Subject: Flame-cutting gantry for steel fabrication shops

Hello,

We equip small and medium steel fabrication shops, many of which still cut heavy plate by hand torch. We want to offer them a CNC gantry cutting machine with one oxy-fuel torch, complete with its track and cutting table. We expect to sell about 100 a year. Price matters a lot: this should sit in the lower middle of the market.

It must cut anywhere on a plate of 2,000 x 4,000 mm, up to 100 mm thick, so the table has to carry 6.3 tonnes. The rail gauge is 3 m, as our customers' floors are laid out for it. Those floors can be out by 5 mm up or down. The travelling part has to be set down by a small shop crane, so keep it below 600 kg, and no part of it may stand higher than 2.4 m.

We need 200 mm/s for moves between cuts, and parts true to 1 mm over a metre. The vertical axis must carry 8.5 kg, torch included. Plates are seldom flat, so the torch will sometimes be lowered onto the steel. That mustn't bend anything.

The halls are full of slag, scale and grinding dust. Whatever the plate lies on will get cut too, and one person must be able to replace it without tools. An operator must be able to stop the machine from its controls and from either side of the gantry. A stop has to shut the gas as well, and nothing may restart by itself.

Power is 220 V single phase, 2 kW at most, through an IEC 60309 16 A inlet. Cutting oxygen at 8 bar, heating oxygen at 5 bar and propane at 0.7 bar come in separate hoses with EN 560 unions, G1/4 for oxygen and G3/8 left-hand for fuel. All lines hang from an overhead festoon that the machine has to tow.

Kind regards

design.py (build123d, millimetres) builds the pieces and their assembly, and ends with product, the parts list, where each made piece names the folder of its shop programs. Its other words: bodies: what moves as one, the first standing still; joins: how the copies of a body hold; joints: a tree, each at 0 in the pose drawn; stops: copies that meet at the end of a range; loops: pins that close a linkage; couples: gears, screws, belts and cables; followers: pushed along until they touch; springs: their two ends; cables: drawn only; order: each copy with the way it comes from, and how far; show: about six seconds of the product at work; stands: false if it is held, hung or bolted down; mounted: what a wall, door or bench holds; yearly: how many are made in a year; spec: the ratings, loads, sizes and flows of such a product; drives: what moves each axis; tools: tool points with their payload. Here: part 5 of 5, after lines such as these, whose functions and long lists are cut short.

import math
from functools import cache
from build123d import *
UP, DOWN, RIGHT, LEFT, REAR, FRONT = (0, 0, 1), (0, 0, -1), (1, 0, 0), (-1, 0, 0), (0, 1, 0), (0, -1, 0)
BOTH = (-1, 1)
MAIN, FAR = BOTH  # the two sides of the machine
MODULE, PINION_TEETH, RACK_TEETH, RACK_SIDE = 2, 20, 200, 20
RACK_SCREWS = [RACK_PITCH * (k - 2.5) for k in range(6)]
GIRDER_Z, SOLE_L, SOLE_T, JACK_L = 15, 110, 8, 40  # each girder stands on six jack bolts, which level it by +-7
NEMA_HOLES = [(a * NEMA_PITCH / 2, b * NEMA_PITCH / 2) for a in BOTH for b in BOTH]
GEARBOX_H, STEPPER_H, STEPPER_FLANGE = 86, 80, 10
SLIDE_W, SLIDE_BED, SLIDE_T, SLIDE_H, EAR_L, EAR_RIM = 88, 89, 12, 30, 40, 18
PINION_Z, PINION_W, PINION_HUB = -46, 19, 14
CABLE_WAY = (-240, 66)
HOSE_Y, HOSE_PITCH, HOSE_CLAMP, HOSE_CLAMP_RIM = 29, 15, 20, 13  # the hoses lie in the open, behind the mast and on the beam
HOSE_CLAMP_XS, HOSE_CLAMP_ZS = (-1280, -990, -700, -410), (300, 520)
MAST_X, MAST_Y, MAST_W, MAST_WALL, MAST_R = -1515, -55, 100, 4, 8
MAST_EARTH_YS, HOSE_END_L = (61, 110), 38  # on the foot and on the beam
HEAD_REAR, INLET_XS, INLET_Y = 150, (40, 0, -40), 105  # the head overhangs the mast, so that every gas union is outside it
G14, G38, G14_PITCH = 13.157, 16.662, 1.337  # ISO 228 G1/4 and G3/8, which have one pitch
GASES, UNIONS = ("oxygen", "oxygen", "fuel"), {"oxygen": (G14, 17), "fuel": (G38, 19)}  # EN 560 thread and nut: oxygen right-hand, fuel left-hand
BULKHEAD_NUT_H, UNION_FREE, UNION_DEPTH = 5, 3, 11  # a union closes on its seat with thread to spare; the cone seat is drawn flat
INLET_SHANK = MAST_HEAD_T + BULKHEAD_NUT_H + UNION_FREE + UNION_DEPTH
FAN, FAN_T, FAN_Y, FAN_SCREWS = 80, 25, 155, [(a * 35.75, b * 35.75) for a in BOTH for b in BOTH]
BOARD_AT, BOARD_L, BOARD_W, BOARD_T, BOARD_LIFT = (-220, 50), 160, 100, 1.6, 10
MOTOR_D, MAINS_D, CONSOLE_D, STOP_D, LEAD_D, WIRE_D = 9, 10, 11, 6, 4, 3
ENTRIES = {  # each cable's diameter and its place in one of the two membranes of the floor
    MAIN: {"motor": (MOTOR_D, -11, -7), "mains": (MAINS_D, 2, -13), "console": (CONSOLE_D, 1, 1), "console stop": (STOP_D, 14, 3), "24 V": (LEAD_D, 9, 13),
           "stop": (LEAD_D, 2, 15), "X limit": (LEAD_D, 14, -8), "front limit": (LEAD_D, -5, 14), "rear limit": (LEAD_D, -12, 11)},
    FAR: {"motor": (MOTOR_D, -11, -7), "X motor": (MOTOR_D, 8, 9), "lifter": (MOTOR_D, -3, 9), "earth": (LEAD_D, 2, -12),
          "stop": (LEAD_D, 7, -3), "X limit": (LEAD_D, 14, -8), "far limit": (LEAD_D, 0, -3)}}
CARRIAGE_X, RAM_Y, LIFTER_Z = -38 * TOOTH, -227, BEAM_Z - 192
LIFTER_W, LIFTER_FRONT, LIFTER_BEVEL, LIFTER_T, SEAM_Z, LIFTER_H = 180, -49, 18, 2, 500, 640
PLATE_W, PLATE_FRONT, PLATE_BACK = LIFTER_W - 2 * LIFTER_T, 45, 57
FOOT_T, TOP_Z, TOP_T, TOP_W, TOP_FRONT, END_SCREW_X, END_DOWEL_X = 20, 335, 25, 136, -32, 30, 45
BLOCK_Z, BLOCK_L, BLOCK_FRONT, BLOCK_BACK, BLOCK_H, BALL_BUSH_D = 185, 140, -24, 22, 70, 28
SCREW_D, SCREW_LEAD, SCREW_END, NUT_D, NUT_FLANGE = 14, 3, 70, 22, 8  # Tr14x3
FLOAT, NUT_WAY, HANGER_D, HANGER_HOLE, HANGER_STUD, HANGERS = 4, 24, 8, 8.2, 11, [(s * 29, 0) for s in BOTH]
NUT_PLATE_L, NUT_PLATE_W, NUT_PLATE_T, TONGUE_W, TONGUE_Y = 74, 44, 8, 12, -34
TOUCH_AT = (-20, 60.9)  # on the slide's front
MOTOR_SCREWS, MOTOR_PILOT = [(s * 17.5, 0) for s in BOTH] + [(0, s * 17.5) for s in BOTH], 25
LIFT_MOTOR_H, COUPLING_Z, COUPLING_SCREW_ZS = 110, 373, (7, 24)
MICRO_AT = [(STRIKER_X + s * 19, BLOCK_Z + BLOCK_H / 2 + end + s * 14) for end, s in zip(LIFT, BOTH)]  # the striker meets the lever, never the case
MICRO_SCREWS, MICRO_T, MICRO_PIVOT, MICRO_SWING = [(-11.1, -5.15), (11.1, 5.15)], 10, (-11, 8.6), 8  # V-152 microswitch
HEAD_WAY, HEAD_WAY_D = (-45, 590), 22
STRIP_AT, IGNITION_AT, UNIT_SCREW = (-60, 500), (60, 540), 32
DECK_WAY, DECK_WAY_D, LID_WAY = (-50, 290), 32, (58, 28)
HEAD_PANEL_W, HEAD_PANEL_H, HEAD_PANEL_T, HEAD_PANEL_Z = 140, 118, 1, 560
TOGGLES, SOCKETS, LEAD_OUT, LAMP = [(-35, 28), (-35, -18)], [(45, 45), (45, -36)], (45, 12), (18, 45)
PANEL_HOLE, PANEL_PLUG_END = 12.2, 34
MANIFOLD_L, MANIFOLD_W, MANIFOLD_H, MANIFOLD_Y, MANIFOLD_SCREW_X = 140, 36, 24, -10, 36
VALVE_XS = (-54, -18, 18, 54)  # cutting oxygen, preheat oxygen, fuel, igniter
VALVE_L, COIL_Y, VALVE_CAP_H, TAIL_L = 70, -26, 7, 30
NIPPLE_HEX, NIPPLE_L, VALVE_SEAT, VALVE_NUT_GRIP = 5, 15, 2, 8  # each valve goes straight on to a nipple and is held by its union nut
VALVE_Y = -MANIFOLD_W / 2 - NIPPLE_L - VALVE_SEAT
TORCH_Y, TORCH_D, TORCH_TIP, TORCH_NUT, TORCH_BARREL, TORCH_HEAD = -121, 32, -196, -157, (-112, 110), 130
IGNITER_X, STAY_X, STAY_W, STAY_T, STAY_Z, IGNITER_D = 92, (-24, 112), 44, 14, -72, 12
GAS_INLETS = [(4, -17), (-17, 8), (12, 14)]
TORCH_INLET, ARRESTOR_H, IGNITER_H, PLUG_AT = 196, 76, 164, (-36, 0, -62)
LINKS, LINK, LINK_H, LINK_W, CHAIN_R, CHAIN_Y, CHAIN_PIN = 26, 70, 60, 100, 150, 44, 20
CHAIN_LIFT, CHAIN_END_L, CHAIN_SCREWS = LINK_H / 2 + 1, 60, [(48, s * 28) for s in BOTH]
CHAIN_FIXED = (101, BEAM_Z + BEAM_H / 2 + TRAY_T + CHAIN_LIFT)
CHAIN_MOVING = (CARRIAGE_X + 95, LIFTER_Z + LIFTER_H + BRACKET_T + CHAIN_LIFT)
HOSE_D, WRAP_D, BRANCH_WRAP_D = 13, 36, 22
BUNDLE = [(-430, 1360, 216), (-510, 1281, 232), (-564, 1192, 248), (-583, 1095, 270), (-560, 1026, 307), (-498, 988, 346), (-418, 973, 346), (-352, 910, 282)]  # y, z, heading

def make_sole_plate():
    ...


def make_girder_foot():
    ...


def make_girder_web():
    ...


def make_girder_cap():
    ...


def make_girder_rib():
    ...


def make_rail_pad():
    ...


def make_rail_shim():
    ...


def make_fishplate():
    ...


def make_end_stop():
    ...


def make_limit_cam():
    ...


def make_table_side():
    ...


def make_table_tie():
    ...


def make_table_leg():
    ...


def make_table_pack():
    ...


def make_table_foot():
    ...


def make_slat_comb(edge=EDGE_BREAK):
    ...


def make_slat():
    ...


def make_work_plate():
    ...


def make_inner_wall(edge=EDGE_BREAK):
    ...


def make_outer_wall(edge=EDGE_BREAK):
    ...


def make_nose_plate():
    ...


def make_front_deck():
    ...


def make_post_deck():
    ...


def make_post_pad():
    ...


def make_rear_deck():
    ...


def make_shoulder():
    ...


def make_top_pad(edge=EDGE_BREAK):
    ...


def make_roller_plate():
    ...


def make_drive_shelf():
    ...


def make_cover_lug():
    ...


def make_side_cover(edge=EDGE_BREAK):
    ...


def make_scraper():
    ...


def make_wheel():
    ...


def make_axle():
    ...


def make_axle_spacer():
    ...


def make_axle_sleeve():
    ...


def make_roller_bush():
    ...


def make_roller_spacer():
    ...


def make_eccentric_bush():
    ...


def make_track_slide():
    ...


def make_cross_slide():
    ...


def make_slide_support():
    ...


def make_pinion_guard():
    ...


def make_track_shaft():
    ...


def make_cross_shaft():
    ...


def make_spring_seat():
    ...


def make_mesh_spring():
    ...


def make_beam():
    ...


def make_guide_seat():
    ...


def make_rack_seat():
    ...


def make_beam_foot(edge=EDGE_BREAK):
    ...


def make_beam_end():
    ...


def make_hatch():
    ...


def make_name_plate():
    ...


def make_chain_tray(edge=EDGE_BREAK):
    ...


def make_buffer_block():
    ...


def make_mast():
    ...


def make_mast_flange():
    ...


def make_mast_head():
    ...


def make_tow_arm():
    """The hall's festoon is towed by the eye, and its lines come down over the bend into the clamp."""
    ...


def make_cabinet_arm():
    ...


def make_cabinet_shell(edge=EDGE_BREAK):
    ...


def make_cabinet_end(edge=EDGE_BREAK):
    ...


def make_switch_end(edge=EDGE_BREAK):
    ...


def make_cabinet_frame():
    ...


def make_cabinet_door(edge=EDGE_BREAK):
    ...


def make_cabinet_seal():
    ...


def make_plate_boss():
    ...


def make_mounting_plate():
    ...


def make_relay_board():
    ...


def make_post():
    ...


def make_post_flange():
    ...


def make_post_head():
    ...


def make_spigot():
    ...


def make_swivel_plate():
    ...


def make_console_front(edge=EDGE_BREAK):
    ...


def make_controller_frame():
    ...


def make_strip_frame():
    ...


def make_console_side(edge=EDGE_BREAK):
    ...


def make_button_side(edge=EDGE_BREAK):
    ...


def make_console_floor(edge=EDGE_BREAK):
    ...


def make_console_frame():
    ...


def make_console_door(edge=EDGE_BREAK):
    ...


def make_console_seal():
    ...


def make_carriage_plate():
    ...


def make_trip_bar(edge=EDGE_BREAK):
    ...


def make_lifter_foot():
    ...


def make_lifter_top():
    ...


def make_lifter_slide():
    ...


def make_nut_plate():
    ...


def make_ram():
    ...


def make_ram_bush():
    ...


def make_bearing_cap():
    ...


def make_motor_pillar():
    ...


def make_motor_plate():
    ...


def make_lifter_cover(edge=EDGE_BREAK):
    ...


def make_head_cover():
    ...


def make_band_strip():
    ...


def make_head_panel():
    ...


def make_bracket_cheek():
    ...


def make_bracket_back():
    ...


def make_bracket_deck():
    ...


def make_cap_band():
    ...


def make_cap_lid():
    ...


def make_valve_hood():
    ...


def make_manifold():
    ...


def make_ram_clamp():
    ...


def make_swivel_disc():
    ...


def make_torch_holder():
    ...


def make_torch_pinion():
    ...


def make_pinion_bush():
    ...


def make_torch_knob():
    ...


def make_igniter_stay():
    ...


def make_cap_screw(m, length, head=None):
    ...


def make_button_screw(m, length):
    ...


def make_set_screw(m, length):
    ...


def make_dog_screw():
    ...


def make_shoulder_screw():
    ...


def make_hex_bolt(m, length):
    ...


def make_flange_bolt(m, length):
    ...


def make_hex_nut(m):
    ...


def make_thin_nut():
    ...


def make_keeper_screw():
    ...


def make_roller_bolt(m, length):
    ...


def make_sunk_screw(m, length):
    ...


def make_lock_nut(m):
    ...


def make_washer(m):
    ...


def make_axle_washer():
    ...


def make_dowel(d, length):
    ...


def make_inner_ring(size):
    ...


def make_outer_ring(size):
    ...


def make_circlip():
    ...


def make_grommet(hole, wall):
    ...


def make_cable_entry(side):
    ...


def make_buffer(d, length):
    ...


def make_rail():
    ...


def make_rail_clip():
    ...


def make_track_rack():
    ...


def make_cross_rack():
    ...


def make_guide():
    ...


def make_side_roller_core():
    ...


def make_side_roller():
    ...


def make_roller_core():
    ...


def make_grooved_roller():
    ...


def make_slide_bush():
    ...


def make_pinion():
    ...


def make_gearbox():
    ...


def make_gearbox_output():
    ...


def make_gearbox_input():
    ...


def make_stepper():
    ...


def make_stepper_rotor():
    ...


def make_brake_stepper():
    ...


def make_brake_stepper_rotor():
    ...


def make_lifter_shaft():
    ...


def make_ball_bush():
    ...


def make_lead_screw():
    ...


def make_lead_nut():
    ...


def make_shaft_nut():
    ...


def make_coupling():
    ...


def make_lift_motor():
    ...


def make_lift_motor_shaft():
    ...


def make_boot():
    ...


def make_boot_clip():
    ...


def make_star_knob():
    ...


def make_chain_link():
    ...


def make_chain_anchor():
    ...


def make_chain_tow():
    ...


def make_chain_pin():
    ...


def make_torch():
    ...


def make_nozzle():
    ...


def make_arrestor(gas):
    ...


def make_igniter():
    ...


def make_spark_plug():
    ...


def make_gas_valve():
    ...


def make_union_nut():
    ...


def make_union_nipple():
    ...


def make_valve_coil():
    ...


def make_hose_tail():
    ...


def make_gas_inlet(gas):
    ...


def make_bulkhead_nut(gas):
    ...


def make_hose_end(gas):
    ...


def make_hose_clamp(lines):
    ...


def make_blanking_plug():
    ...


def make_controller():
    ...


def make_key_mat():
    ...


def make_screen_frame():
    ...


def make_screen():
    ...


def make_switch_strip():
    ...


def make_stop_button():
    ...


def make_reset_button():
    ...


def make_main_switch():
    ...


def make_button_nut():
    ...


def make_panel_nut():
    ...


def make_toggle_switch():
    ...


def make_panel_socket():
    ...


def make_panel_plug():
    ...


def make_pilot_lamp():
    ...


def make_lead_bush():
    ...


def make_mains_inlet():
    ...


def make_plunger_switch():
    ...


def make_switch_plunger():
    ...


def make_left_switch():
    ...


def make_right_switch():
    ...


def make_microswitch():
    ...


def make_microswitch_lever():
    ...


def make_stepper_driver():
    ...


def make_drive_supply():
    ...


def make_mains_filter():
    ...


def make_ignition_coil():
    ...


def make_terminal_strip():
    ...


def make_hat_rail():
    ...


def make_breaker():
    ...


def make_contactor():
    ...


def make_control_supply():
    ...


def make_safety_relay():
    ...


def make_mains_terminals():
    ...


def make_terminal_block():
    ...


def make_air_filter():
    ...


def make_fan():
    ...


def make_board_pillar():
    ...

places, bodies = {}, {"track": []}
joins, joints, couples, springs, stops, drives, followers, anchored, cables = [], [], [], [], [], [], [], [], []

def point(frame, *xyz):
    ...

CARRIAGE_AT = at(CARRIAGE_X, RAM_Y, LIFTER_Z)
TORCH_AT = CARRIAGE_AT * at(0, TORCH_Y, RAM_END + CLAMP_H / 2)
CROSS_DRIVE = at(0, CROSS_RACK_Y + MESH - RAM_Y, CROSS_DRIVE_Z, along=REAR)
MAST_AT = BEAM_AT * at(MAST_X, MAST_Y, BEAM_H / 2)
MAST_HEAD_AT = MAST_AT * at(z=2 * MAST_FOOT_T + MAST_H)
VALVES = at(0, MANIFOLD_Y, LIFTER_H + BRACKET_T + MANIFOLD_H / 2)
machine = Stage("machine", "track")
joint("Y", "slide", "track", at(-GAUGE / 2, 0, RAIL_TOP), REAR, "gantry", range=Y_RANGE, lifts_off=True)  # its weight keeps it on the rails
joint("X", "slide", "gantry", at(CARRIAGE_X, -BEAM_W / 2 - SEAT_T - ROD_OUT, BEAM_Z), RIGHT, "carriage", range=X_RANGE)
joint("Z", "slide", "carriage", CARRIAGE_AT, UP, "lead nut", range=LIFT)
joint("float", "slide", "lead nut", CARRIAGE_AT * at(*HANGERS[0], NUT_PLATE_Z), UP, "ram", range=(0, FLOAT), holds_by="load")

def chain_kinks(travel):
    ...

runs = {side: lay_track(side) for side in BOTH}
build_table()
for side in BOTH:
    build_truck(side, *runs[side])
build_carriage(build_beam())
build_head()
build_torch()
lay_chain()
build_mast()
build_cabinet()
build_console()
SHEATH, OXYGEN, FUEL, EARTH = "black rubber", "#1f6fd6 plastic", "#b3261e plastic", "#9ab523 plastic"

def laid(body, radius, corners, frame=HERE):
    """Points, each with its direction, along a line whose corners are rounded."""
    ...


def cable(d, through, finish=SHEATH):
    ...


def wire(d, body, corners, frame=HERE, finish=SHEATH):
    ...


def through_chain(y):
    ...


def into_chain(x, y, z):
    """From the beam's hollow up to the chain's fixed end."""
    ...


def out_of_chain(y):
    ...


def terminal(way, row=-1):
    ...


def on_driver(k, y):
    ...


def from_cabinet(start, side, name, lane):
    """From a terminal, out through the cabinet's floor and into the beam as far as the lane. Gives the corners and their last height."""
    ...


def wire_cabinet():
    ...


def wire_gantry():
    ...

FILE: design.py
def wire_carriage():
    way_x, way_y, deck = point(CARRIAGE_AT, *DECK_WAY, LIFTER_H)
    x, y, plug = point(CARRIAGE_AT * CROSS_DRIVE, 0, 0, SLIDE_T + GEARBOX_H + STEPPER_H + 14)
    (strip_x, strip_z), strip_y = STRIP_AT, PLATE_FRONT - 16
    to_motor = [(way_x, way_y + 5, plug + 36), (x, y, plug + 36), (x, y, plug)]
    to_strip = [point(CARRIAGE_AT, *p) for p in ((DECK_WAY[0], DECK_WAY[1] - 5, HEAD_WAY[1]), (HEAD_WAY[0], -4, HEAD_WAY[1]), (strip_x, -4, strip_z + 18), (strip_x, strip_y, strip_z + 18))]
    for name, start, lane, end in (("X motor", on_driver(0, -42), way_y + 5, to_motor), ("lifter", terminal(3), way_y - 5, to_strip)):
        corners, z = from_cabinet(start, FAR, name, lane)
        cable(MOTOR_D, laid("gantry", 40, corners + into_chain(CABLE_WAY[0], lane, z)) + through_chain(lane) + laid("carriage", 29, out_of_chain(lane) + [(way_x, lane, CHAIN_MOVING[1])] + end))
    lead = lambda z, *corners: wire(WIRE_D, "carriage", [(strip_x + 11, 37, strip_z + z), *corners], CARRIAGE_AT)
    lead(2, (0, 37, strip_z + 2), (0, 22.5, strip_z + 2))  # lift motor
    lead(22, (IGNITION_AT[0] - 18, 37, strip_z + 22))
    (low_x, low_z), (high_x, high_z) = MICRO_AT
    lead(-18, (82, 37, strip_z - 18), (82, 37, FOOT_T + 5), (low_x, 37, FOOT_T + 5), (low_x, 37, low_z - 8))
    lead(-24, (77, 37, strip_z - 24), (77, 37, high_z), (high_x + 14, 37, high_z))
    touch_x, touch_y, loop_y = TOUCH_AT[0], BLOCK_FRONT - MICRO_T / 2, LIFTER_FRONT + 8
    falling = laid("carriage", 10, [(strip_x, strip_y, strip_z - 24), (strip_x, loop_y, strip_z - 24), (strip_x, loop_y, 100), ((strip_x + touch_x) / 2, loop_y, 70)], CARRIAGE_AT)
    rising = laid("ram", 10, [(touch_x, touch_y, BLOCK_Z + TOUCH_AT[1] - down) for down in (25, 8)], CARRIAGE_AT)
    cable(WIRE_D, falling[:-2] + [["carriage", falling[-1][1], RIGHT], ["carriage", point(CARRIAGE_AT, touch_x, loop_y, 90), UP]] + rising)  # the touch switch's rolling loop
    for k, (x, z) in enumerate(TOGGLES + SOCKETS + [LAMP]):
        start, z = (strip_x - 8 + k % 2 * 5, strip_y, strip_z - 5 - 8 * (k // 2)), HEAD_PANEL_Z + z
        wire(WIRE_D, "carriage", [start, (start[0] - 4, 10 - 4 * k, start[2]), (start[0] - 4, 10 - 4 * k, 548 + 4 * k)] + [(x, 8, 560 + 4 * k)] * (x > 0) + [(x, -14, z), (x, LIFTER_FRONT + LIFTER_T + 16, z)], CARRIAGE_AT)
    for x, (dx, dy) in zip(VALVE_XS, ((-3, 3), (-3, -3), (3, 3), (3, -3))):
        way, over, plug_y = (LID_WAY[0] + dx, LID_WAY[1] + dy), LIFTER_H + 78, MANIFOLD_Y + VALVE_Y + COIL_Y - 22
        z = 12 + dx + dy / 2
        lead(z, (-20, 37, strip_z + z), (20 + dx, 30 + dy, 600), (*way, 618), (*way, over - 30), (x, -25, over), (x, plug_y, over), (x, plug_y, over - 16))


def lay_hoses():
    wrap = [(CARRIAGE_X + 2, y, z) for y, z, _ in BUNDLE]
    ways = [Vector(REAR).rotate(Axis.X, heading) for _, _, heading in BUNDLE]
    owners = ["carriage"] * 4 + ["torch"] * 4
    bundled = lambda across, up: [[body, list(Vector(p) + Vector(RIGHT) * across + way.cross(Vector(RIGHT)) * up), list(way)] for body, p, way in zip(owners, wrap, ways)]
    outlet = lambda x: [["carriage", point(CARRIAGE_AT * VALVES, x, VALVE_Y - VALVE_L, 0), FRONT]]
    cable(WRAP_D, bundled(0, 0))
    top, foot, behind = MAST_HEAD_AT.position.Z - BULKHEAD_NUT_H - UNION_FREE - HOSE_END_L, MAST_AT.position.Z, MAST_Y + (MAST_W + HOSE_CLAMP) / 2
    for k, (finish, x, inlet) in enumerate(zip((OXYGEN, OXYGEN, FUEL), INLET_XS, GAS_INLETS)):
        lane, row, low = HOSE_Y + HOSE_PITCH * (1 - k), MAST_X + HOSE_PITCH * (1 - k), foot + HOSE_CLAMP / 2
        down_mast = [(MAST_X + x, MAST_Y + INLET_Y, top - down) for down in (0, 40)] + [(row, behind, top - 190), (row, behind, foot + 260), (row, lane, foot + 130), (row, lane, foot + 45)]
        on_beam = [(MAST_X + 110, lane, foot + 45), (HOSE_CLAMP_XS[0] - 40, lane, low), (HOSE_CLAMP_XS[-1] + 60, lane, low), (0, lane, CHAIN_FIXED[1]), (CHAIN_FIXED[0] - LINK / 2, lane, CHAIN_FIXED[1])]
        tail_x, tail_y, tail_z = point(CARRIAGE_AT * VALVES, VALVE_XS[k], MANIFOLD_W / 2 + TAIL_L, 0)
        turn = min(tail_x, CHAIN_MOVING[0] - CHAIN_END_L - 75 + 15 * k)
        to_tail = [(turn, lane, CHAIN_MOVING[1]), (turn, -50, CHAIN_MOVING[1]), (tail_x, tail_y + 40, tail_z), (tail_x, tail_y, tail_z)]
        cable(HOSE_D, laid("gantry", 42, down_mast + on_beam) + through_chain(lane) + laid("carriage", 42, out_of_chain(lane) + to_tail), finish)
        cable(HOSE_D, outlet(VALVE_XS[k]) + bundled(*((-9, 0), (0, -9), (2, 9))[k])[:-1] + [["torch", point(TORCH_AT, *inlet, TORCH_INLET + ARRESTOR_H), DOWN]], finish)
    branch = lambda x, y: [["torch", point(TORCH_AT, x - 50, y, 270), (0.5, 0, -1)], ["torch", point(TORCH_AT, x - 6, y, 170), (0.15, 0, -1)]]
    to_igniter = branch(IGNITER_X, 0) + [["torch", point(TORCH_AT, IGNITER_X, 0, STAY_Z + IGNITER_H), DOWN]]
    cable(HOSE_D, outlet(VALVE_XS[3]) + bundled(10, 0)[:-1] + to_igniter)
    cable(BRANCH_WRAP_D, to_igniter)  # the wrap of the igniter's branch
    x, z, plug_x, plug_z = LEAD_OUT[0], HEAD_PANEL_Z + LEAD_OUT[1], IGNITER_X + PLUG_AT[0], STAY_Z + PLUG_AT[2] + 34
    loop = laid("carriage", 14, [(x + 5, 15, z - 16), (x + 5, -2, z - 16), (x, -20, z), (x, -90, z), (x, -112, z - 70), (x, -145, z - 60), (x - 15, -150, z + 60)], CARRIAGE_AT)
    to_plug = laid("torch", 14, [(IGNITER_X, 22, 80), (IGNITER_X, 30, STAY_Z), (plug_x, 36, plug_z), (plug_x, 12, plug_z)], TORCH_AT)
    cable(LEAD_D, loop + bundled(0, 0)[1:-1] + branch(IGNITER_X, 10) + to_plug, FUEL)  # ignition lead
    x, y, z = SOCKETS[0][0], LIFTER_FRONT + LIFTER_T - PANEL_PLUG_END, HEAD_PANEL_Z + SOCKETS[0][1]
    loop = laid("carriage", 14, [(x, y, z), (x, y - 18, z), (x, y - 26, z - 50), (x, y - 58, z - 42), (x - 20, -150, z + 27)], CARRIAGE_AT)
    to_stay = laid("torch", 14, [(IGNITER_X + 5, 18, 80), (IGNITER_X + 5, 18, STAY_Z + STAY_T)], TORCH_AT)
    cable(LEAD_D, loop + bundled(-4, 4)[1:-1] + branch(IGNITER_X + 4, 8) + to_stay)  # the spark's return lead


wire_cabinet()
wire_gantry()
wire_carriage()
lay_hoses()


def torch_over(x, y, z):
    """The three axes, and the links of the chain that follow the carriage."""
    return {"X": x, "Y": y, "Z": z} | {f"chain {k + 1}": round(now - drawn, 4) for k, (now, drawn) in enumerate(zip(chain_kinks(x), chain_kinks(0)))}


DISC_R, DISC_Y, DISC_STEPS, CUTTING = 200, -550, 76, -100
rim = [2 * math.pi * (k + 1) / DISC_STEPS for k in range(DISC_STEPS)]
show = [{"move": torch_over(0, DISC_Y + DISC_R, 0), "seconds": 1}, {"move": torch_over(0, DISC_Y + DISC_R, CUTTING), "seconds": 1}]
show += [{"move": torch_over(round(DISC_R * math.sin(a), 1), round(DISC_Y + DISC_R * math.cos(a), 1), CUTTING), "seconds": 0.05, "steady": True} for a in rim]
show += [{"move": torch_over(0, 0, 0), "seconds": 1.2}]

def copies(piece, part):
    return [place * part for place in places[piece]]


if __name__ == "__main__":
    assembly = Compound(children=[
        *copies("Sole plate", make_sole_plate()),  # Sole plate
        *copies("Girder foot", make_girder_foot()),  # Girder foot
        *copies("Girder web", make_girder_web()),  # Girder web
        *copies("Girder cap", make_girder_cap()),  # Girder cap
        *copies("Girder rib", make_girder_rib()),  # Girder rib
        *copies("End stop", make_end_stop()),  # End stop
        *copies("Buffer 30x25", make_buffer(30, 25)),  # Buffer 30x25
        *copies("Hex nut M10", make_hex_nut(10)),  # Hex nut M10
        *copies("Hex bolt M10x40", make_hex_bolt(10, JACK_L)),  # Hex bolt M10x40
        *copies("Rail shim", make_rail_shim()),  # Rail shim
        *copies("Rail pad", make_rail_pad()),  # Rail pad
        *copies("Fishplate", make_fishplate()),  # Fishplate
        *copies("Rail", make_rail()),  # Rail
        *copies("Rail clip", make_rail_clip()),  # Rail clip
        *copies("Flange bolt M10x40", make_flange_bolt(10, 40)),  # Flange bolt M10x40
        *copies("Track rack", make_track_rack()),  # Track rack
        *copies("Cap screw M6x16", make_cap_screw(6, 16)),  # Cap screw M6x16
        *copies("Limit cam", make_limit_cam()),  # Limit cam
        *copies("Cap screw M6x12", make_cap_screw(6, 12)),  # Cap screw M6x12
        *copies("Table pack", make_table_pack()),  # Table pack
        *copies("Table foot", make_table_foot()),  # Table foot
        *copies("Table leg", make_table_leg()),  # Table leg
        *copies("Table side", make_table_side()),  # Table side

        *copies("Table tie", make_table_tie()),  # Table tie
        *copies("Slat comb", make_slat_comb()),  # Slat comb
        *copies("Slat", make_slat()),  # Slat
        *copies("Work plate", make_work_plate()),  # Work plate
        *copies("Inner wall", make_inner_wall()),  # Inner wall
        *copies("Roller plate", make_roller_plate()),  # Roller plate
        *copies("Drive shelf", make_drive_shelf()),  # Drive shelf
        *copies("Outer wall", make_outer_wall()),  # Outer wall
        *copies("Shoulder", make_shoulder()),  # Shoulder
        *copies("Top pad", make_top_pad()),  # Top pad
        *copies("Post deck", make_post_deck()),  # Post deck
        *copies("Post pad", make_post_pad()),  # Post pad
        *copies("Rear deck", make_rear_deck()),  # Rear deck
        *copies("Nose plate", make_nose_plate()),  # Nose plate
        *copies("Cover lug", make_cover_lug()),  # Cover lug
        *copies("Eccentric bush", make_eccentric_bush()),  # Eccentric bush
        *copies("Lock nut M12", make_lock_nut(12)),  # Lock nut M12
        *copies("Roller spacer", make_roller_spacer()),  # Roller spacer
        *copies("Side roller core", make_side_roller_core()),  # Side roller core
        *copies("Side roller", make_side_roller()),  # Side roller
        *copies("Roller bolt M12x60", make_roller_bolt(12, 60)),  # Roller bolt M12x60
        *copies("Roller bush", make_roller_bush()),  # Roller bush
        *copies("Wheel", make_wheel()),  # Wheel
        *copies("Inner ring 6205", make_inner_ring(6205)),  # Inner ring 6205
        *copies("Outer ring 6205", make_outer_ring(6205)),  # Outer ring 6205
        *copies("Circlip", make_circlip()),  # Circlip
        *copies("Axle spacer", make_axle_spacer()),  # Axle spacer
        *copies("Axle sleeve", make_axle_sleeve()),  # Axle sleeve
        *copies("Axle", make_axle()),  # Axle
        *copies("Axle washer", make_axle_washer()),  # Axle washer
        *copies("Lock nut M20", make_lock_nut(20)),  # Lock nut M20
        *copies("Track slide", make_track_slide()),  # Track slide
        *copies("Slide support", make_slide_support()),  # Slide support
        *copies("Slide bush", make_slide_bush()),  # Slide bush
        *copies("Track shaft", make_track_shaft()),  # Track shaft
        *copies("Set screw M6x10", make_set_screw(6, 10)),  # Set screw M6x10
        *copies("Mesh spring", make_mesh_spring()),  # Mesh spring
        *copies("Spring seat", make_spring_seat()),  # Spring seat
        *copies("Lock nut M10", make_lock_nut(10)),  # Lock nut M10
        *copies("Draw screw", make_cap_screw(6, 45)),  # Draw screw
        *copies("Gearbox", make_gearbox()),  # Gearbox
        *copies("Gearbox output", make_gearbox_output()),  # Gearbox output
        *copies("Gearbox input", make_gearbox_input()),  # Gearbox input
        *copies("Cap screw M5x16", make_cap_screw(5, 16)),  # Cap screw M5x16
        *copies("Stepper", make_stepper()),  # Stepper
        *copies("Stepper rotor", make_stepper_rotor()),  # Stepper rotor
        *copies("Brake stepper", make_brake_stepper()),  # Brake stepper
        *copies("Brake stepper rotor", make_brake_stepper_rotor()),  # Brake stepper rotor
        *copies("Cap screw M5x20", make_cap_screw(5, 20)),  # Cap screw M5x20
        *copies("Pinion", make_pinion()),  # Pinion
        *copies("Set screw M5x6", make_set_screw(5, 6)),  # Set screw M5x6
        *copies("Pinion guard", make_pinion_guard()),  # Pinion guard
        *copies("Cap screw M5x10", make_cap_screw(5, 10)),  # Cap screw M5x10
        *copies("Cap screw M6x20", make_cap_screw(6, 20)),  # Cap screw M6x20
        *copies("Grommet 50x4", make_grommet(50, 4)),  # Grommet 50x4
        *copies("Plunger switch", make_plunger_switch()),  # Plunger switch
        *copies("Switch plunger", make_switch_plunger()),  # Switch plunger
        *copies("Thin nut M12x1", make_thin_nut()),  # Thin nut M12x1
        *copies("Dowel 8x24", make_dowel(8, 24)),  # Dowel 8x24
        *copies("Side cover", make_side_cover()),  # Side cover
        *copies("Cap screw M5x8", make_cap_screw(5, 8)),  # Cap screw M5x8
        *copies("Scraper", make_scraper()),  # Scraper
        *copies("Front deck", make_front_deck()),  # Front deck
        *copies("Beam", make_beam()),  # Beam
        *copies("Beam foot", make_beam_foot()),  # Beam foot
        *copies("Beam end", make_beam_end()),  # Beam end
        *copies("Guide seat", make_guide_seat()),  # Guide seat
        *copies("Rack seat", make_rack_seat()),  # Rack seat
        *copies("Chain tray", make_chain_tray()),  # Chain tray
        *copies("Cabinet arm", make_cabinet_arm()),  # Cabinet arm
        *copies("Grommet 50x8", make_grommet(50, 8)),  # Grommet 50x8
        *copies("Guide", make_guide()),  # Guide
        *copies("Cross rack", make_cross_rack()),  # Cross rack
        *copies("Cap screw M6x25", make_cap_screw(6, 25)),  # Cap screw M6x25
        *copies("Name plate", make_name_plate()),  # Name plate
        *copies("Button screw M4x8", make_button_screw(4, 8)),  # Button screw M4x8
        *copies("Left switch", make_left_switch()),  # Left switch
        *copies("Cap screw M4x30", make_cap_screw(4, 30)),  # Cap screw M4x30
        *copies("Buffer block", make_buffer_block()),  # Buffer block
        *copies("Cap screw M8x35", make_cap_screw(8, 35)),  # Cap screw M8x35
        *copies("Buffer 20x15", make_buffer(20, 15)),  # Buffer 20x15
        *copies("Right switch", make_right_switch()),  # Right switch
        *copies("Button screw M6x8", make_button_screw(6, 8)),  # Button screw M6x8
        *copies("Hatch", make_hatch()),  # Hatch
        *copies("Washer M10", make_washer(10)),  # Washer M10
        *copies("Cap screw M10x25", make_cap_screw(10, 25)),  # Cap screw M10x25
        *copies("Lifter slide", make_lifter_slide()),  # Lifter slide
        *copies("Ball bush", make_ball_bush()),  # Ball bush
        *copies("Keeper screw", make_keeper_screw()),  # Keeper screw
        *copies("Dowel 8x32", make_dowel(8, 32)),  # Dowel 8x32
        *copies("Ram", make_ram()),  # Ram
        *copies("Nut plate", make_nut_plate()),  # Nut plate
        *copies("Shoulder screw", make_shoulder_screw()),  # Shoulder screw
        *copies("Lead nut", make_lead_nut()),  # Lead nut
        *copies("Lead screw", make_lead_screw()),  # Lead screw
        *copies("Cap screw M4x16", make_cap_screw(4, 16)),  # Cap screw M4x16
        *copies("Lifter foot", make_lifter_foot()),  # Lifter foot
        *copies("Ram bush", make_ram_bush()),  # Ram bush
        *copies("Lifter shaft", make_lifter_shaft()),  # Lifter shaft
        *copies("Lifter top", make_lifter_top()),  # Lifter top
        *copies("Inner ring 6000", make_inner_ring(6000)),  # Inner ring 6000
        *copies("Outer ring 6000", make_outer_ring(6000)),  # Outer ring 6000
        *copies("Shaft nut", make_shaft_nut()),  # Shaft nut
        *copies("Bearing cap", make_bearing_cap()),  # Bearing cap
        *copies("Coupling", make_coupling()),  # Coupling
        *copies("Motor pillar", make_motor_pillar()),  # Motor pillar
        *copies("Motor plate", make_motor_plate()),  # Motor plate
        *copies("Lift motor", make_lift_motor()),  # Lift motor
        *copies("Lift motor shaft", make_lift_motor_shaft()),  # Lift motor shaft
        *copies("Cap screw M4x12", make_cap_screw(4, 12)),  # Cap screw M4x12
        *copies("Cap screw M5x65", make_cap_screw(5, 65)),  # Cap screw M5x65
        *copies("Set screw M4x6", make_set_screw(4, 6)),  # Set screw M4x6
        *copies("Carriage plate", make_carriage_plate()),  # Carriage plate
        *copies("Dowel 6x20", make_dowel(6, 20)),  # Dowel 6x20
        *copies("Roller core", make_roller_core()),  # Roller core
        *copies("Grooved roller", make_grooved_roller()),  # Grooved roller
        *copies("Roller bolt M12x55", make_roller_bolt(12, 55)),  # Roller bolt M12x55
        *copies("Washer M12", make_washer(12)),  # Washer M12
        *copies("Microswitch", make_microswitch()),  # Microswitch
        *copies("Microswitch lever", make_microswitch_lever()),  # Microswitch lever
        *copies("Cap screw M3x16", make_cap_screw(3, 16)),  # Cap screw M3x16
        *copies("Terminal strip", make_terminal_strip()),  # Terminal strip
        *copies("Ignition coil", make_ignition_coil()),  # Ignition coil
        *copies("Cross shaft", make_cross_shaft()),  # Cross shaft
        *copies("Sunk screw M10x25", make_sunk_screw(10, 25)),  # Sunk screw M10x25
        *copies("Cap screw M8x25", make_cap_screw(8, 25)),  # Cap screw M8x25
        *copies("Hex nut M8", make_hex_nut(8)),  # Hex nut M8
        *copies("Hex bolt M8x45", make_hex_bolt(8, 45)),  # Hex bolt M8x45
        *copies("Trip bar", make_trip_bar()),  # Trip bar
        *copies("Cross slide", make_cross_slide()),  # Cross slide
        *copies("Bracket back", make_bracket_back()),  # Bracket back
        *copies("Bracket cheek", make_bracket_cheek()),  # Bracket cheek
        *copies("Bracket deck", make_bracket_deck()),  # Bracket deck
        *copies("Head cover", make_head_cover()),  # Head cover
        *copies("Band strip", make_band_strip()),  # Band strip
        *copies("Head panel", make_head_panel()),  # Head panel
        *copies("Toggle switch", make_toggle_switch()),  # Toggle switch
        *copies("Panel nut", make_panel_nut()),  # Panel nut
        *copies("Panel socket", make_panel_socket()),  # Panel socket
        *copies("Pilot lamp", make_pilot_lamp()),  # Pilot lamp
        *copies("Lead bush", make_lead_bush()),  # Lead bush
        *copies("Panel plug", make_panel_plug()),  # Panel plug
        *copies("Grommet 32x3", make_grommet(32, 3)),  # Grommet 32x3
        *copies("Cap lid", make_cap_lid()),  # Cap lid
        *copies("Cap band", make_cap_band()),  # Cap band
        *copies("Valve hood", make_valve_hood()),  # Valve hood
        *copies("Manifold", make_manifold()),  # Manifold
        *copies("Blanking plug", make_blanking_plug()),  # Blanking plug
        *copies("Hose tail", make_hose_tail()),  # Hose tail
        *copies("Union nipple", make_union_nipple()),  # Union nipple
        *copies("Gas valve", make_gas_valve()),  # Gas valve
        *copies("Valve coil", make_valve_coil()),  # Valve coil
        *copies("Union nut", make_union_nut()),  # Union nut
        *copies("Grommet 22x3", make_grommet(22, 3)),  # Grommet 22x3
        *copies("Cap screw M5x12", make_cap_screw(5, 12)),  # Cap screw M5x12
        *copies("Lifter cover", make_lifter_cover()),  # Lifter cover
        *copies("Torch holder", make_torch_holder()),  # Torch holder
        *copies("Swivel disc", make_swivel_disc()),  # Swivel disc
        *copies("Cap screw M5x25", make_cap_screw(5, 25)),  # Cap screw M5x25
        *copies("Torch", make_torch()),  # Torch
        *copies("Torch pinion", make_torch_pinion()),  # Torch pinion
        *copies("Pinion bush", make_pinion_bush()),  # Pinion bush
        *copies("Torch knob", make_torch_knob()),  # Torch knob
        *copies("Cap screw M5x35", make_cap_screw(5, 35)),  # Cap screw M5x35
        *copies("Igniter stay", make_igniter_stay()),  # Igniter stay
        *copies("Igniter", make_igniter()),  # Igniter
        *copies("Spark plug", make_spark_plug()),  # Spark plug
        *copies("Set screw M6x6", make_set_screw(6, 6)),  # Set screw M6x6
        *copies("Set screw M6x16", make_set_screw(6, 16)),  # Set screw M6x16
        *copies("Nozzle", make_nozzle()),  # Nozzle
        *copies("Arrestor", make_arrestor("oxygen")),  # Arrestor
        *copies("Fuel arrestor", make_arrestor("fuel")),  # Fuel arrestor
        *copies("Boot", make_boot()),  # Boot
        *copies("Boot clip", make_boot_clip()),  # Boot clip
        *copies("Ram clamp", make_ram_clamp()),  # Ram clamp
        *copies("Cap screw M6x40", make_cap_screw(6, 40)),  # Cap screw M6x40
        *copies("Dog screw", make_dog_screw()),  # Dog screw
        *copies("Chain anchor", make_chain_anchor()),  # Chain anchor
        *copies("Chain link", make_chain_link()),  # Chain link
        *copies("Chain pin", make_chain_pin()),  # Chain pin
        *copies("Chain tow", make_chain_tow()),  # Chain tow
        *copies("Lock nut M6", make_lock_nut(6)),  # Lock nut M6
        *copies("Mast flange", make_mast_flange()),  # Mast flange
        *copies("Mast", make_mast()),  # Mast
        *copies("Mast head", make_mast_head()),  # Mast head
        *copies("Tow arm", make_tow_arm()),  # Tow arm
        *copies("Gas inlet", make_gas_inlet("oxygen")),  # Gas inlet
        *copies("Bulkhead nut", make_bulkhead_nut("oxygen")),  # Bulkhead nut
        *copies("Hose end", make_hose_end("oxygen")),  # Hose end
        *copies("Fuel inlet", make_gas_inlet("fuel")),  # Fuel inlet
        *copies("Fuel bulkhead nut", make_bulkhead_nut("fuel")),  # Fuel bulkhead nut
        *copies("Fuel hose end", make_hose_end("fuel")),  # Fuel hose end
        *copies("Tow clamp", make_hose_clamp(4)),  # Tow clamp
        *copies("Mains inlet", make_mains_inlet()),  # Mains inlet
        *copies("Cap screw M8x16", make_cap_screw(8, 16)),  # Cap screw M8x16
        *copies("Button screw M5x6", make_button_screw(5, 6)),  # Button screw M5x6
        *copies("Hose clamp", make_hose_clamp(3)),  # Hose clamp
        *copies("Cabinet shell", make_cabinet_shell()),  # Cabinet shell
        *copies("Plate boss", make_plate_boss()),  # Plate boss
        *copies("Cabinet end", make_cabinet_end()),  # Cabinet end
        *copies("Switch end", make_switch_end()),  # Switch end
        *copies("Cabinet frame", make_cabinet_frame()),  # Cabinet frame
        *copies("Mounting plate", make_mounting_plate()),  # Mounting plate
        *copies("Stepper driver", make_stepper_driver()),  # Stepper driver
        *copies("Button screw M4x6", make_button_screw(4, 6)),  # Button screw M4x6
        *copies("Drive supply", make_drive_supply()),  # Drive supply
        *copies("Mains filter", make_mains_filter()),  # Mains filter
        *copies("Hat rail", make_hat_rail()),  # Hat rail
        *copies("Breaker", make_breaker()),  # Breaker
        *copies("Mains terminals", make_mains_terminals()),  # Mains terminals
        *copies("Contactor", make_contactor()),  # Contactor
        *copies("Safety relay", make_safety_relay()),  # Safety relay
        *copies("Control supply", make_control_supply()),  # Control supply
        *copies("Terminal block", make_terminal_block()),  # Terminal block
        *copies("Board pillar", make_board_pillar()),  # Board pillar
        *copies("Relay board", make_relay_board()),  # Relay board
        *copies("Button screw M3x6", make_button_screw(3, 6)),  # Button screw M3x6
        *copies("Main cable entry", make_cable_entry(MAIN)),  # Main cable entry
        *copies("Far cable entry", make_cable_entry(FAR)),  # Far cable entry
        *copies("Fan", make_fan()),  # Fan
        *copies("Air filter", make_air_filter()),  # Air filter
        *copies("Button screw M4x20", make_button_screw(4, 20)),  # Button screw M4x20
        *copies("Lock nut M4", make_lock_nut(4)),  # Lock nut M4
        *copies("Button screw M4x10", make_button_screw(4, 10)),  # Button screw M4x10
        *copies("Main switch", make_main_switch()),  # Main switch
        *copies("Button nut", make_button_nut()),  # Button nut
        *copies("Cabinet door", make_cabinet_door()),  # Cabinet door
        *copies("Cabinet seal", make_cabinet_seal()),  # Cabinet seal
        *copies("Post flange", make_post_flange()),  # Post flange
        *copies("Post", make_post()),  # Post
        *copies("Post head", make_post_head()),  # Post head
        *copies("Swivel plate", make_swivel_plate()),  # Swivel plate
        *copies("Spigot", make_spigot()),  # Spigot
        *copies("Console front", make_console_front()),  # Console front
        *copies("Controller frame", make_controller_frame()),  # Controller frame
        *copies("Strip frame", make_strip_frame()),  # Strip frame
        *copies("Button side", make_button_side()),  # Button side
        *copies("Console side", make_console_side()),  # Console side
        *copies("Console floor", make_console_floor()),  # Console floor
        *copies("Console frame", make_console_frame()),  # Console frame
        *copies("Cap screw M10x30", make_cap_screw(10, 30)),  # Cap screw M10x30
        *copies("Switch strip", make_switch_strip()),  # Switch strip
        *copies("Controller", make_controller()),  # Controller
        *copies("Key mat", make_key_mat()),  # Key mat
        *copies("Screen frame", make_screen_frame()),  # Screen frame
        *copies("Screen", make_screen()),  # Screen
        *copies("Stop button", make_stop_button()),  # Stop button
        *copies("Reset button", make_reset_button()),  # Reset button
        *copies("Console door", make_console_door()),  # Console door
        *copies("Console seal", make_console_seal()),  # Console seal
        *copies("Washer M8", make_washer(8)),  # Washer M8
        *copies("Star knob", make_star_knob()),  # Star knob
    ])

YELLOW, BLUE, WHITE, GREY = "#f6b100 paint", "#1630a6 paint", "#f1f2f0 paint", "#3b3f44 paint"
S235, DC01, C45, FREE, ALU, BRASS = "mild steel S235", "steel DC01", "steel C45", "free-cutting steel 11SMnPb30", "aluminium 6061-T6", "brass C360"
MADE = [
    (S235, GREY, "Sole plate, Girder foot, Girder web, Girder cap, Girder rib, Rail pad, Fishplate, Limit cam, End stop, Table side, Table tie, Table leg, Table foot, Slat comb"),
    (S235, "#45484a steel", "Slat"),
    (S235, "blackened steel", "Axle spacer, Axle sleeve, Buffer block, Pinion guard, Swivel plate, Spigot"),
    (S235, BLUE, "Inner wall, Outer wall, Nose plate, Front deck, Post deck, Post pad, Rear deck, Shoulder, Top pad, Roller plate, Drive shelf, Cover lug, Post, Post flange, Post head"),
    (S235, YELLOW, "Beam, Beam foot, Beam end, Guide seat, Rack seat, Hatch, Chain tray, Cabinet arm, Mast, Mast flange, Mast head, Tow arm"),
    (S235, WHITE, "Plate boss, Console floor, Cabinet frame, Console frame, Controller frame, Strip frame, Band strip"),
    (S235, "zinc steel", "Mounting plate, Trip bar, Bearing cap, Motor plate, Nut plate, Table pack"),
    (DC01, WHITE, "Side cover, Cabinet shell, Cabinet end, Switch end, Cabinet door, Console front, Console side, Button side, Console door"),
    (DC01, WHITE, "Lifter cover, Head cover, Bracket cheek, Bracket back, Bracket deck, Cap band, Cap lid, Valve hood"),
    (DC01, "#2380dc paint", "Head panel"),
    ("galvanised steel DX51D", "zinc steel", "Rail shim"),
    ("stainless steel 304", "stainless steel", "Name plate"),
    ("stainless steel 420", "stainless steel", "Scraper"),
    (C45, "steel", "Wheel, Track shaft, Cross shaft, Torch pinion"),
    (C45, BLUE, "Axle"),
    (C45, "chrome", "Ram"),
    (FREE, "zinc steel", "Roller bush, Eccentric bush, Roller spacer, Spring seat, Motor pillar"),
    (ALU, "aluminium", "Track slide, Cross slide, Slide support, Carriage plate, Lifter foot, Lifter top, Lifter slide, Ram clamp, Swivel disc, Torch holder, Torch knob, Igniter stay"),
    (BRASS, "brass", "Manifold"),
    ("phosphor bronze", "bronze", "Ram bush, Pinion bush"),
    ("spring steel", "blackened steel", "Mesh spring"),
    ("FR4", "green plastic", "Relay board"),
]


def thread(male, d, pitch, start, way, length):
    return {"male": male, "d": d, "pitch": pitch, "from": list(Vector(start)), "to": list(Vector(start) + Vector(way) * length)}


def gas_thread(male, gas, way, length, start=(0, 0, 0)):
    return thread(male, UNIONS[gas][0], G14_PITCH, start, way, length) | {"left": gas == "fuel"}


def bought(name, finish, grams, *threads, **words):
    return {"bought": name, "finish": finish, "grams": grams, **({"threads": list(threads)} if threads else {}), **words}


def gas_fittings(gas, size, inlet, nut, end, arrestor):
    """The fittings of one gas, which fit no other."""
    return {inlet: bought(f"bulkhead flashback arrestor with check valve for {gas}, {size}", "brass", 190, gas_thread(True, gas, DOWN, INLET_SHANK), material=BRASS),
            nut: bought(f"bulkhead nut {size}", "brass", 10, gas_thread(False, gas, UP, BULKHEAD_NUT_H), material=BRASS),
            end: bought(f"hose end with union nut {size}, EN 560", "brass", 45, gas_thread(False, gas, UP, UNION_DEPTH), material=BRASS),
            arrestor: bought(f"torch flashback arrestor for {gas} with hose tail 8 and union nut {size}", "brass", 110, gas_thread(False, gas, UP, UNION_DEPTH), material=BRASS)}


def standard(piece):
    kind, _, size = piece.rpartition(" ")
    norm = {"Cap screw": "ISO4762", "Button screw": "ISO7380", "Set screw": "ISO4026", "Hex bolt": "ISO4017", "Hex nut": "ISO4032", "Thin nut": "ISO4035", "Lock nut": "ISO10511", "Washer": "ISO7089", "Sunk screw": "ISO10642", "Dowel": "ISO2338", "Inner ring": "BEARING", "Outer ring": "BEARING"}[kind]
    black = kind == "Set screw" or kind == "Cap screw" and size not in ("M5x8", "M10x25") or piece == "Button screw M4x10"
    return {"bought": f"{norm} {size}", "finish": "blackened steel" if black else "steel"}


ORIGIN = (0, 0, 0)
STEPPER, GEARBOX = "stepper motor NEMA 34, 4.5 N m, 4.2 A, for 48 V", "planetary gearbox 86, 10:1, 40 N m"
BRAKE_STEPPER = STEPPER + ", with spring-applied brake 1 N m, 24 V 10 W"
LIFT_MOTOR, LEAD_SCREW = "DC gear motor 24 V 20 W, 3000 rpm, 6:1", "lead screw Tr14x3 with bronze flange nut"
CHAIN, CNC, VALVE, TRACK_ROLLER = "drag chain 50 x 80, pitch 70, R150", "CNC controller F2300B 24 V 30 W", "gas solenoid valve 24 V 8 W, normally closed, with G1/4 union nut", "track roller bearing LFR5201-10"
SIDE_ROLLER, RACK_SET = "double-row track roller bearing LR5201", "rack set module 2: drilled racks 20 x 20, hardened pinion of 20 teeth"
PLUNGER, MICRO = "ball plunger limit switch M12x1, normally closed, 24 V, trips at 1.5 of 5", "hinge lever microswitch V-152, 24 V"
NECK = thread(True, 12, 0.75, ORIGIN, UP, 10)
BOUGHT = {
    "Work plate": {"bought": "hot-rolled steel plate 12 mm", "material": S235, "finish": "#5d5452 paint", "prop": True},
    "Rail": bought("machined guide rail ISO 7465 T90/B, drilled for rack", "#585a58 steel", 51000, material=S235),
    "Rail clip": bought("slotted forged clip for T90 guide rail", "blackened steel", 155, material=S235),
    "Track rack": bought(RACK_SET, "blackened steel", 3500, *[thread(False, 6, 1, (0, y, RACK_SIDE / 2), RIGHT, 10) for y in RACK_SCREWS], material=C45),
    "Cross rack": bought(RACK_SET, "blackened steel", 3500, material=C45),
    "Pinion": bought(RACK_SET, "blackened steel", 230, thread(False, 5, 0.8, (17, 0, PINION_W + PINION_HUB / 2), LEFT, 7), material=C45),
    "Guide": bought("twin-shaft roller guide 38, aluminium with two hardened 10 mm shafts", "aluminium", 5700),
    "Grooved roller": bought(TRACK_ROLLER, "steel", 50),
    "Roller core": bought(TRACK_ROLLER, "steel", 18),
    "Side roller": bought(SIDE_ROLLER, "steel", 58),
    "Side roller core": bought(SIDE_ROLLER, "steel", 18),
    "Axle washer": {"bought": "ISO7089 M20"},
    "Washer M12": bought("hardened clamping washer DIN 6340 M12", "blackened steel", 32, material=C45),
    "Circlip": bought("circlip DIN 472 52x2", "blackened steel", 8, material="spring steel", flexible=True),
    "Slide bush": bought("flanged sintered bronze bush 16 x 20 x 20", "bronze", 20, material="sintered bronze"),
    "Buffer 30x25": bought("rubber buffer 30 x 25 with M8 stud", "black rubber", 30, thread(True, 8, 1.25, ORIGIN, DOWN, 10)),
    "Buffer 20x15": bought("rubber buffer 20 x 15 with M6 stud", "black rubber", 10, thread(True, 6, 1, ORIGIN, DOWN, 10)),
    **{f"Roller bolt M12x{n}": bought(f"low-head cap screw DIN 7984 M12x{n}", "steel", n + 2, thread(True, 12, 1.75, (0, 0, 30 - n), DOWN, 30)) for n in (55, 60)},
    "Flange bolt M10x40": bought("serrated flange bolt DIN 6921 M10x40", "steel", 38, thread(True, 10, 1.5, ORIGIN, DOWN, 40)),
    "Draw screw": bought("cap screw ISO 4762 M6x45, fully threaded, with nylon locking patch", "blackened steel", 12, thread(True, 6, 1, ORIGIN, DOWN, 45)),
    "Dog screw": bought("dog point set screw ISO 4028 M6x12", "blackened steel", 1.7, thread(True, 6, 1, ORIGIN, DOWN, 9)),
    "Shoulder screw": bought("shoulder screw ISO 7379 8 x 12, M6", "steel", 11, thread(True, 6, 1, (0, 0, -FLOAT - NUT_PLATE_T), DOWN, HANGER_STUD)),
    "Stepper": bought(STEPPER, "black paint", 1600),
    "Stepper rotor": bought(STEPPER, "steel", 700),
    "Brake stepper": bought(BRAKE_STEPPER, "black paint", 2000),
    "Brake stepper rotor": bought(BRAKE_STEPPER, "steel", 715),
    "Gearbox": bought(GEARBOX, "blackened steel", 1700, *[thread(False, 5, 0.8, (x, y, z), way, 12) for x, y in NEMA_HOLES for z, way in ((0, UP), (GEARBOX_H, DOWN))]),
    "Gearbox output": bought(GEARBOX, "steel", 450),
    "Gearbox input": bought(GEARBOX, "steel", 250),
    "Lifter shaft": bought("hardened and ground shaft 16 h6, cut to length +-0.2", "steel", 530, material="hardened shaft steel"),
    "Ball bush": bought("linear ball bearing LM16LUU", "steel", 135),
    "Lead screw": bought(LEAD_SCREW, "steel", 290, thread(True, 10, 0.75, (0, 0, TOP_Z + TOP_T - SCREW_END - 1), UP, 10)),
    "Lead nut": bought(LEAD_SCREW, "bronze", 140),
    "Shaft nut": bought("self-locking bearing nut GUK0 M10x0.75", "steel", 8, thread(False, 10, 0.75, ORIGIN, UP, 7.6)),
    "Coupling": bought("beam coupling 20 x 30, bores 8 and 8", "aluminium", 20, *[thread(False, 4, 0.7, (0, -10, z), REAR, 6) for z in COUPLING_SCREW_ZS]),
    "Lift motor": bought(LIFT_MOTOR, "black paint", 660, *[thread(False, 4, 0.7, spot, UP, 9) for spot in MOTOR_SCREWS]),
    "Lift motor shaft": bought(LIFT_MOTOR, "steel", 17),
    "Boot": bought("round bellows 58, wall 0.4, 12 folds, with breather, cuffs 45 and 30, 40 to 260 long", "black rubber", 60, material="rubber CR"),
    "Boot clip": bought("hose clamp 50, stainless, 6 wide", "blackened steel", 6),
    "Keeper screw": bought("flanged button screw ISO 7380-2 M5x8", "steel", 2.5, thread(True, 5, 0.8, ORIGIN, DOWN, 8)),
    "Star knob": bought("star knob 42 with M8 x 44 stud", "black plastic", 45, thread(True, 8, 1.25, ORIGIN, UP, 44)),
    "Chain link": bought(CHAIN, "black plastic", 85, material="PA6-GF30"),
    "Chain anchor": bought(CHAIN, "black plastic", 80, material="PA6-GF30"),
    "Chain tow": bought(CHAIN, "black plastic", 80, material="PA6-GF30"),
    "Chain pin": bought(CHAIN, "#f2c318 plastic", 3, material="acetal (POM)"),
    "Torch": bought("machine cutting torch, 32 barrel with rack, three hand valves, oxygen inlets G1/4, fuel inlet G3/8 left-hand", "brass", 1500, thread(False, 15, 1, (0, 0, TORCH_NUT), UP, 10), *[gas_thread(True, gas, UP, UNION_FREE + UNION_DEPTH, (x, y, TORCH_INLET - UNION_FREE)) for (x, y), gas in zip(GAS_INLETS, GASES)], material=BRASS),
    "Nozzle": bought("cutting nozzle for propane, size 2", "copper", 50, thread(True, 15, 1, ORIGIN, UP, 10), material="copper"),
    "Igniter": bought("pilot burner with needle valve", "brass", 420, thread(False, 10, 1, PLUG_AT, DOWN, 8), material=BRASS),
    "Spark plug": bought("spark plug M10x1 with cap", "white plastic", 35, thread(True, 10, 1, ORIGIN, DOWN, 8)),
    "Gas valve": bought(VALVE, "brass", 170, material=BRASS),
    "Valve coil": bought(VALVE, "black plastic", 110),
    "Union nut": bought(VALVE, "brass", 14, gas_thread(False, "oxygen", UP, VALVE_NUT_GRIP, (0, 0, VALVE_SEAT)), material=BRASS),
    "Union nipple": bought("union nipple G1/4, EN 560 seat", "brass", 25, gas_thread(True, "oxygen", DOWN, 8), gas_thread(True, "oxygen", UP, NIPPLE_L - NIPPLE_HEX, (0, 0, NIPPLE_HEX)), material=BRASS),
    "Hose tail": bought("hose tail G1/4 x 8", "brass", 25, thread(True, G14, G14_PITCH, ORIGIN, DOWN, 8), material=BRASS),
    **gas_fittings("oxygen", "G1/4", "Gas inlet", "Bulkhead nut", "Hose end", "Arrestor"),
    **gas_fittings("fuel", "G3/8 left-hand", "Fuel inlet", "Fuel bulkhead nut", "Fuel hose end", "Fuel arrestor"),
    "Hose clamp": bought("block clamp for three hoses of 13", "black plastic", 18, material="PP"),
    "Tow clamp": bought("block clamp for four hoses or cables of 13", "black plastic", 21, material="PP"),
    "Blanking plug": bought("blanking plug M5 with captive seal", "brass", 2.5, thread(True, 5, 0.8, ORIGIN, DOWN, 5), material=BRASS),
    "Controller": bought(CNC, "#45464f paint", 4200),
    "Key mat": bought(CNC, "#e6e9f0 plastic", 60),
    "Screen frame": bought(CNC, "white plastic", 50),
    "Screen": bought(CNC, "#bfcbd8 plastic", 400),
    "Switch strip": bought("membrane switch panel 24 V, 14 keys", "#4d535c plastic", 450),
    "Stop button": bought("latching emergency stop button 22, two normally closed contacts, 24 V 6 A", "#c0281e plastic", 60, thread(True, 22, 1.5, ORIGIN, DOWN, 14)),
    "Reset button": bought("flush push button 22, normally open, 24 V 6 A", "#1f6fd6 plastic", 35, thread(True, 22, 1.5, ORIGIN, DOWN, 14)),
    "Button nut": bought("ring nut M22x1.5", "black plastic", 3, thread(False, 22, 1.5, ORIGIN, UP, 6)),
    "Panel nut": bought("panel nut M12x0.75", "steel", 2, thread(False, 12, 0.75, ORIGIN, UP, 3)),
    "Toggle switch": bought("toggle switch M12, 24 V 6 A", "steel", 20, NECK),
    "Panel socket": bought("keyed panel socket GX12", "steel", 15, NECK),
    "Panel plug": bought("keyed cable plug GX12", "steel", 12, thread(False, 12, 0.75, (0, 0, 6.5), UP, 4)),
    "Pilot lamp": bought("pilot lamp M12, 24 V 0.3 W", "#d8283c plastic", 8, NECK),
    "Lead bush": bought("lead-through bush M12", "black plastic", 4, NECK),
    "Mains inlet": bought("panel inlet IEC 60309, 250 V 16 A, two poles and earth", "#1f6fd6 plastic", 110),
    "Plunger switch": bought(PLUNGER, "steel", 45, thread(True, 12, 1, ORIGIN, DOWN, 30)),
    "Switch plunger": bought(PLUNGER, "steel", 6),
    "Left switch": bought("adjustable roller lever limit switch 24 V, normally closed, trips at 5 degrees, lever to the right", "aluminium", 120),
    "Right switch": bought("adjustable roller lever limit switch 24 V, normally closed, trips at 5 degrees, lever to the left", "aluminium", 120),
    "Microswitch": bought(MICRO, "black plastic", 7),
    "Microswitch lever": bought(MICRO, "steel", 0.5),
    "Main switch": bought("rotary main switch, two poles, 250 V 20 A, 22 mm mounting", "#c0281e plastic", 110, thread(True, 22, 1.5, ORIGIN, UP, 10)),
    "Ignition coil": bought("spark igniter module 24 V 10 W", "black plastic", 110),
    "Terminal strip": bought("plug-in terminal strip, 14 ways", "green plastic", 35),
    "Stepper driver": bought("stepper driver DM860, 24 to 80 V, 7.2 A peak", "black paint", 570),
    "Drive supply": bought("power supply LRS-600, 220 V to 48 V 600 W, on its feet", "aluminium", 1000),
    "Mains filter": bought("mains filter 250 V 10 A", "steel", 230),
    "Hat rail": bought("top-hat rail EN 60715 35 x 7.5", "zinc steel", 130),
    "Breaker": bought("residual-current circuit breaker, two poles, C10, 30 mA, 250 V", "white plastic", 220),
    "Contactor": bought("contactor 250 V 12 A, coil 24 V", "grey plastic", 340),
    "Control supply": bought("power supply EDR-150, 220 V to 24 V 156 W", "aluminium", 600),
    "Safety relay": bought("emergency stop safety relay 24 V 2 W, two channels, monitored reset, three contacts 6 A", "#f2c318 plastic", 190),
    "Mains terminals": bought("row of terminals 4 mm2, 250 V: live, neutral and four bridged earth terminals", "grey plastic", 100),
    "Terminal block": bought("row of 24 double-deck terminals 2.5 mm2, 48 ways, 24 V", "grey plastic", 380),
    "Air filter": bought("fan filter 80 with flame-retardant mat and clip-on grille, IP54", "grey plastic", 30),
    **{piece: bought("self-adhesive EPDM foam tape 18 x 2", "black rubber", 10, material="foam") for piece in ("Cabinet seal", "Console seal")},
    **{piece: bought(f"membrane cable entry 50, pierced for {len(ENTRIES[side])} cables", "black rubber", 12, material="rubber NBR") for side, piece in zip(BOTH, ("Main cable entry", "Far cable entry"))},
    "Fan": bought("fan 80 x 25, 24 V 2 W", "black plastic", 80, *[thread(False, 4, 0.7, spot, UP, FAN_T) for spot in FAN_SCREWS]),
    "Board pillar": bought("hexagon pillar M3 x 10, male and female", "brass", 2, thread(True, 3, 0.5, ORIGIN, DOWN, 5), thread(False, 3, 0.5, (0, 0, BOARD_LIFT), DOWN, 7)),
    **{piece: bought("rubber " + piece.lower(), "black rubber", 6, material="rubber EPDM") for piece in places if piece.startswith("Grommet")},
}
PIECES = {piece: {"folder": piece.lower().replace(" ", "_"), "material": material, "finish": finish} for material, finish, names in MADE for piece in names.split(", ")} | BOUGHT
flows = [{"of": gas, "bar": bar, "bore": 3, "in": point(CARRIAGE_AT * VALVES, min(x, VALVE_XS[2]), MANIFOLD_W / 2 + TAIL_L - 2, 0), "out": point(CARRIAGE_AT * VALVES, x, VALVE_Y - VALVE_L + 2, 0)}
         for x, (gas, bar) in zip(VALVE_XS, (("oxygen", 8), ("oxygen", 5), ("propane", 0.7), ("propane", 0.7)))]

product = {
    "name": "Gantry CNC cutting machine",
    "yearly": 100,
    "pieces": {piece: PIECES.get(piece) or standard(piece) for piece in places},
    "bodies": bodies,
    "joins": joins,
    "joints": joints,
    "stops": stops,
    "couples": couples,
    "followers": followers,
    "loops": [{"between": [f"chain {LINKS}", "carriage"], "at": [CHAIN_MOVING[0], CHAIN_Y, CHAIN_MOVING[1]], "axis": REAR}],
    "springs": springs,
    "drives": drives,
    "tools": [{"on": "Nozzle-1", "at": point(TORCH_AT, 0, 0, TORCH_TIP), "payload_kg": 8.5}],
    "cables": cables,
    "order": machine.steps,
    "show": show,
    "stands": False,
    "mounted": anchored,  # by M12 anchors that belong to the floor
    # The mass is an estimate: 530 kg of gantry, 840 of track and 620 of table.
    "spec": {"grams": 1990000, "volts": 220, "watts": 2000, "flows": flows},
}
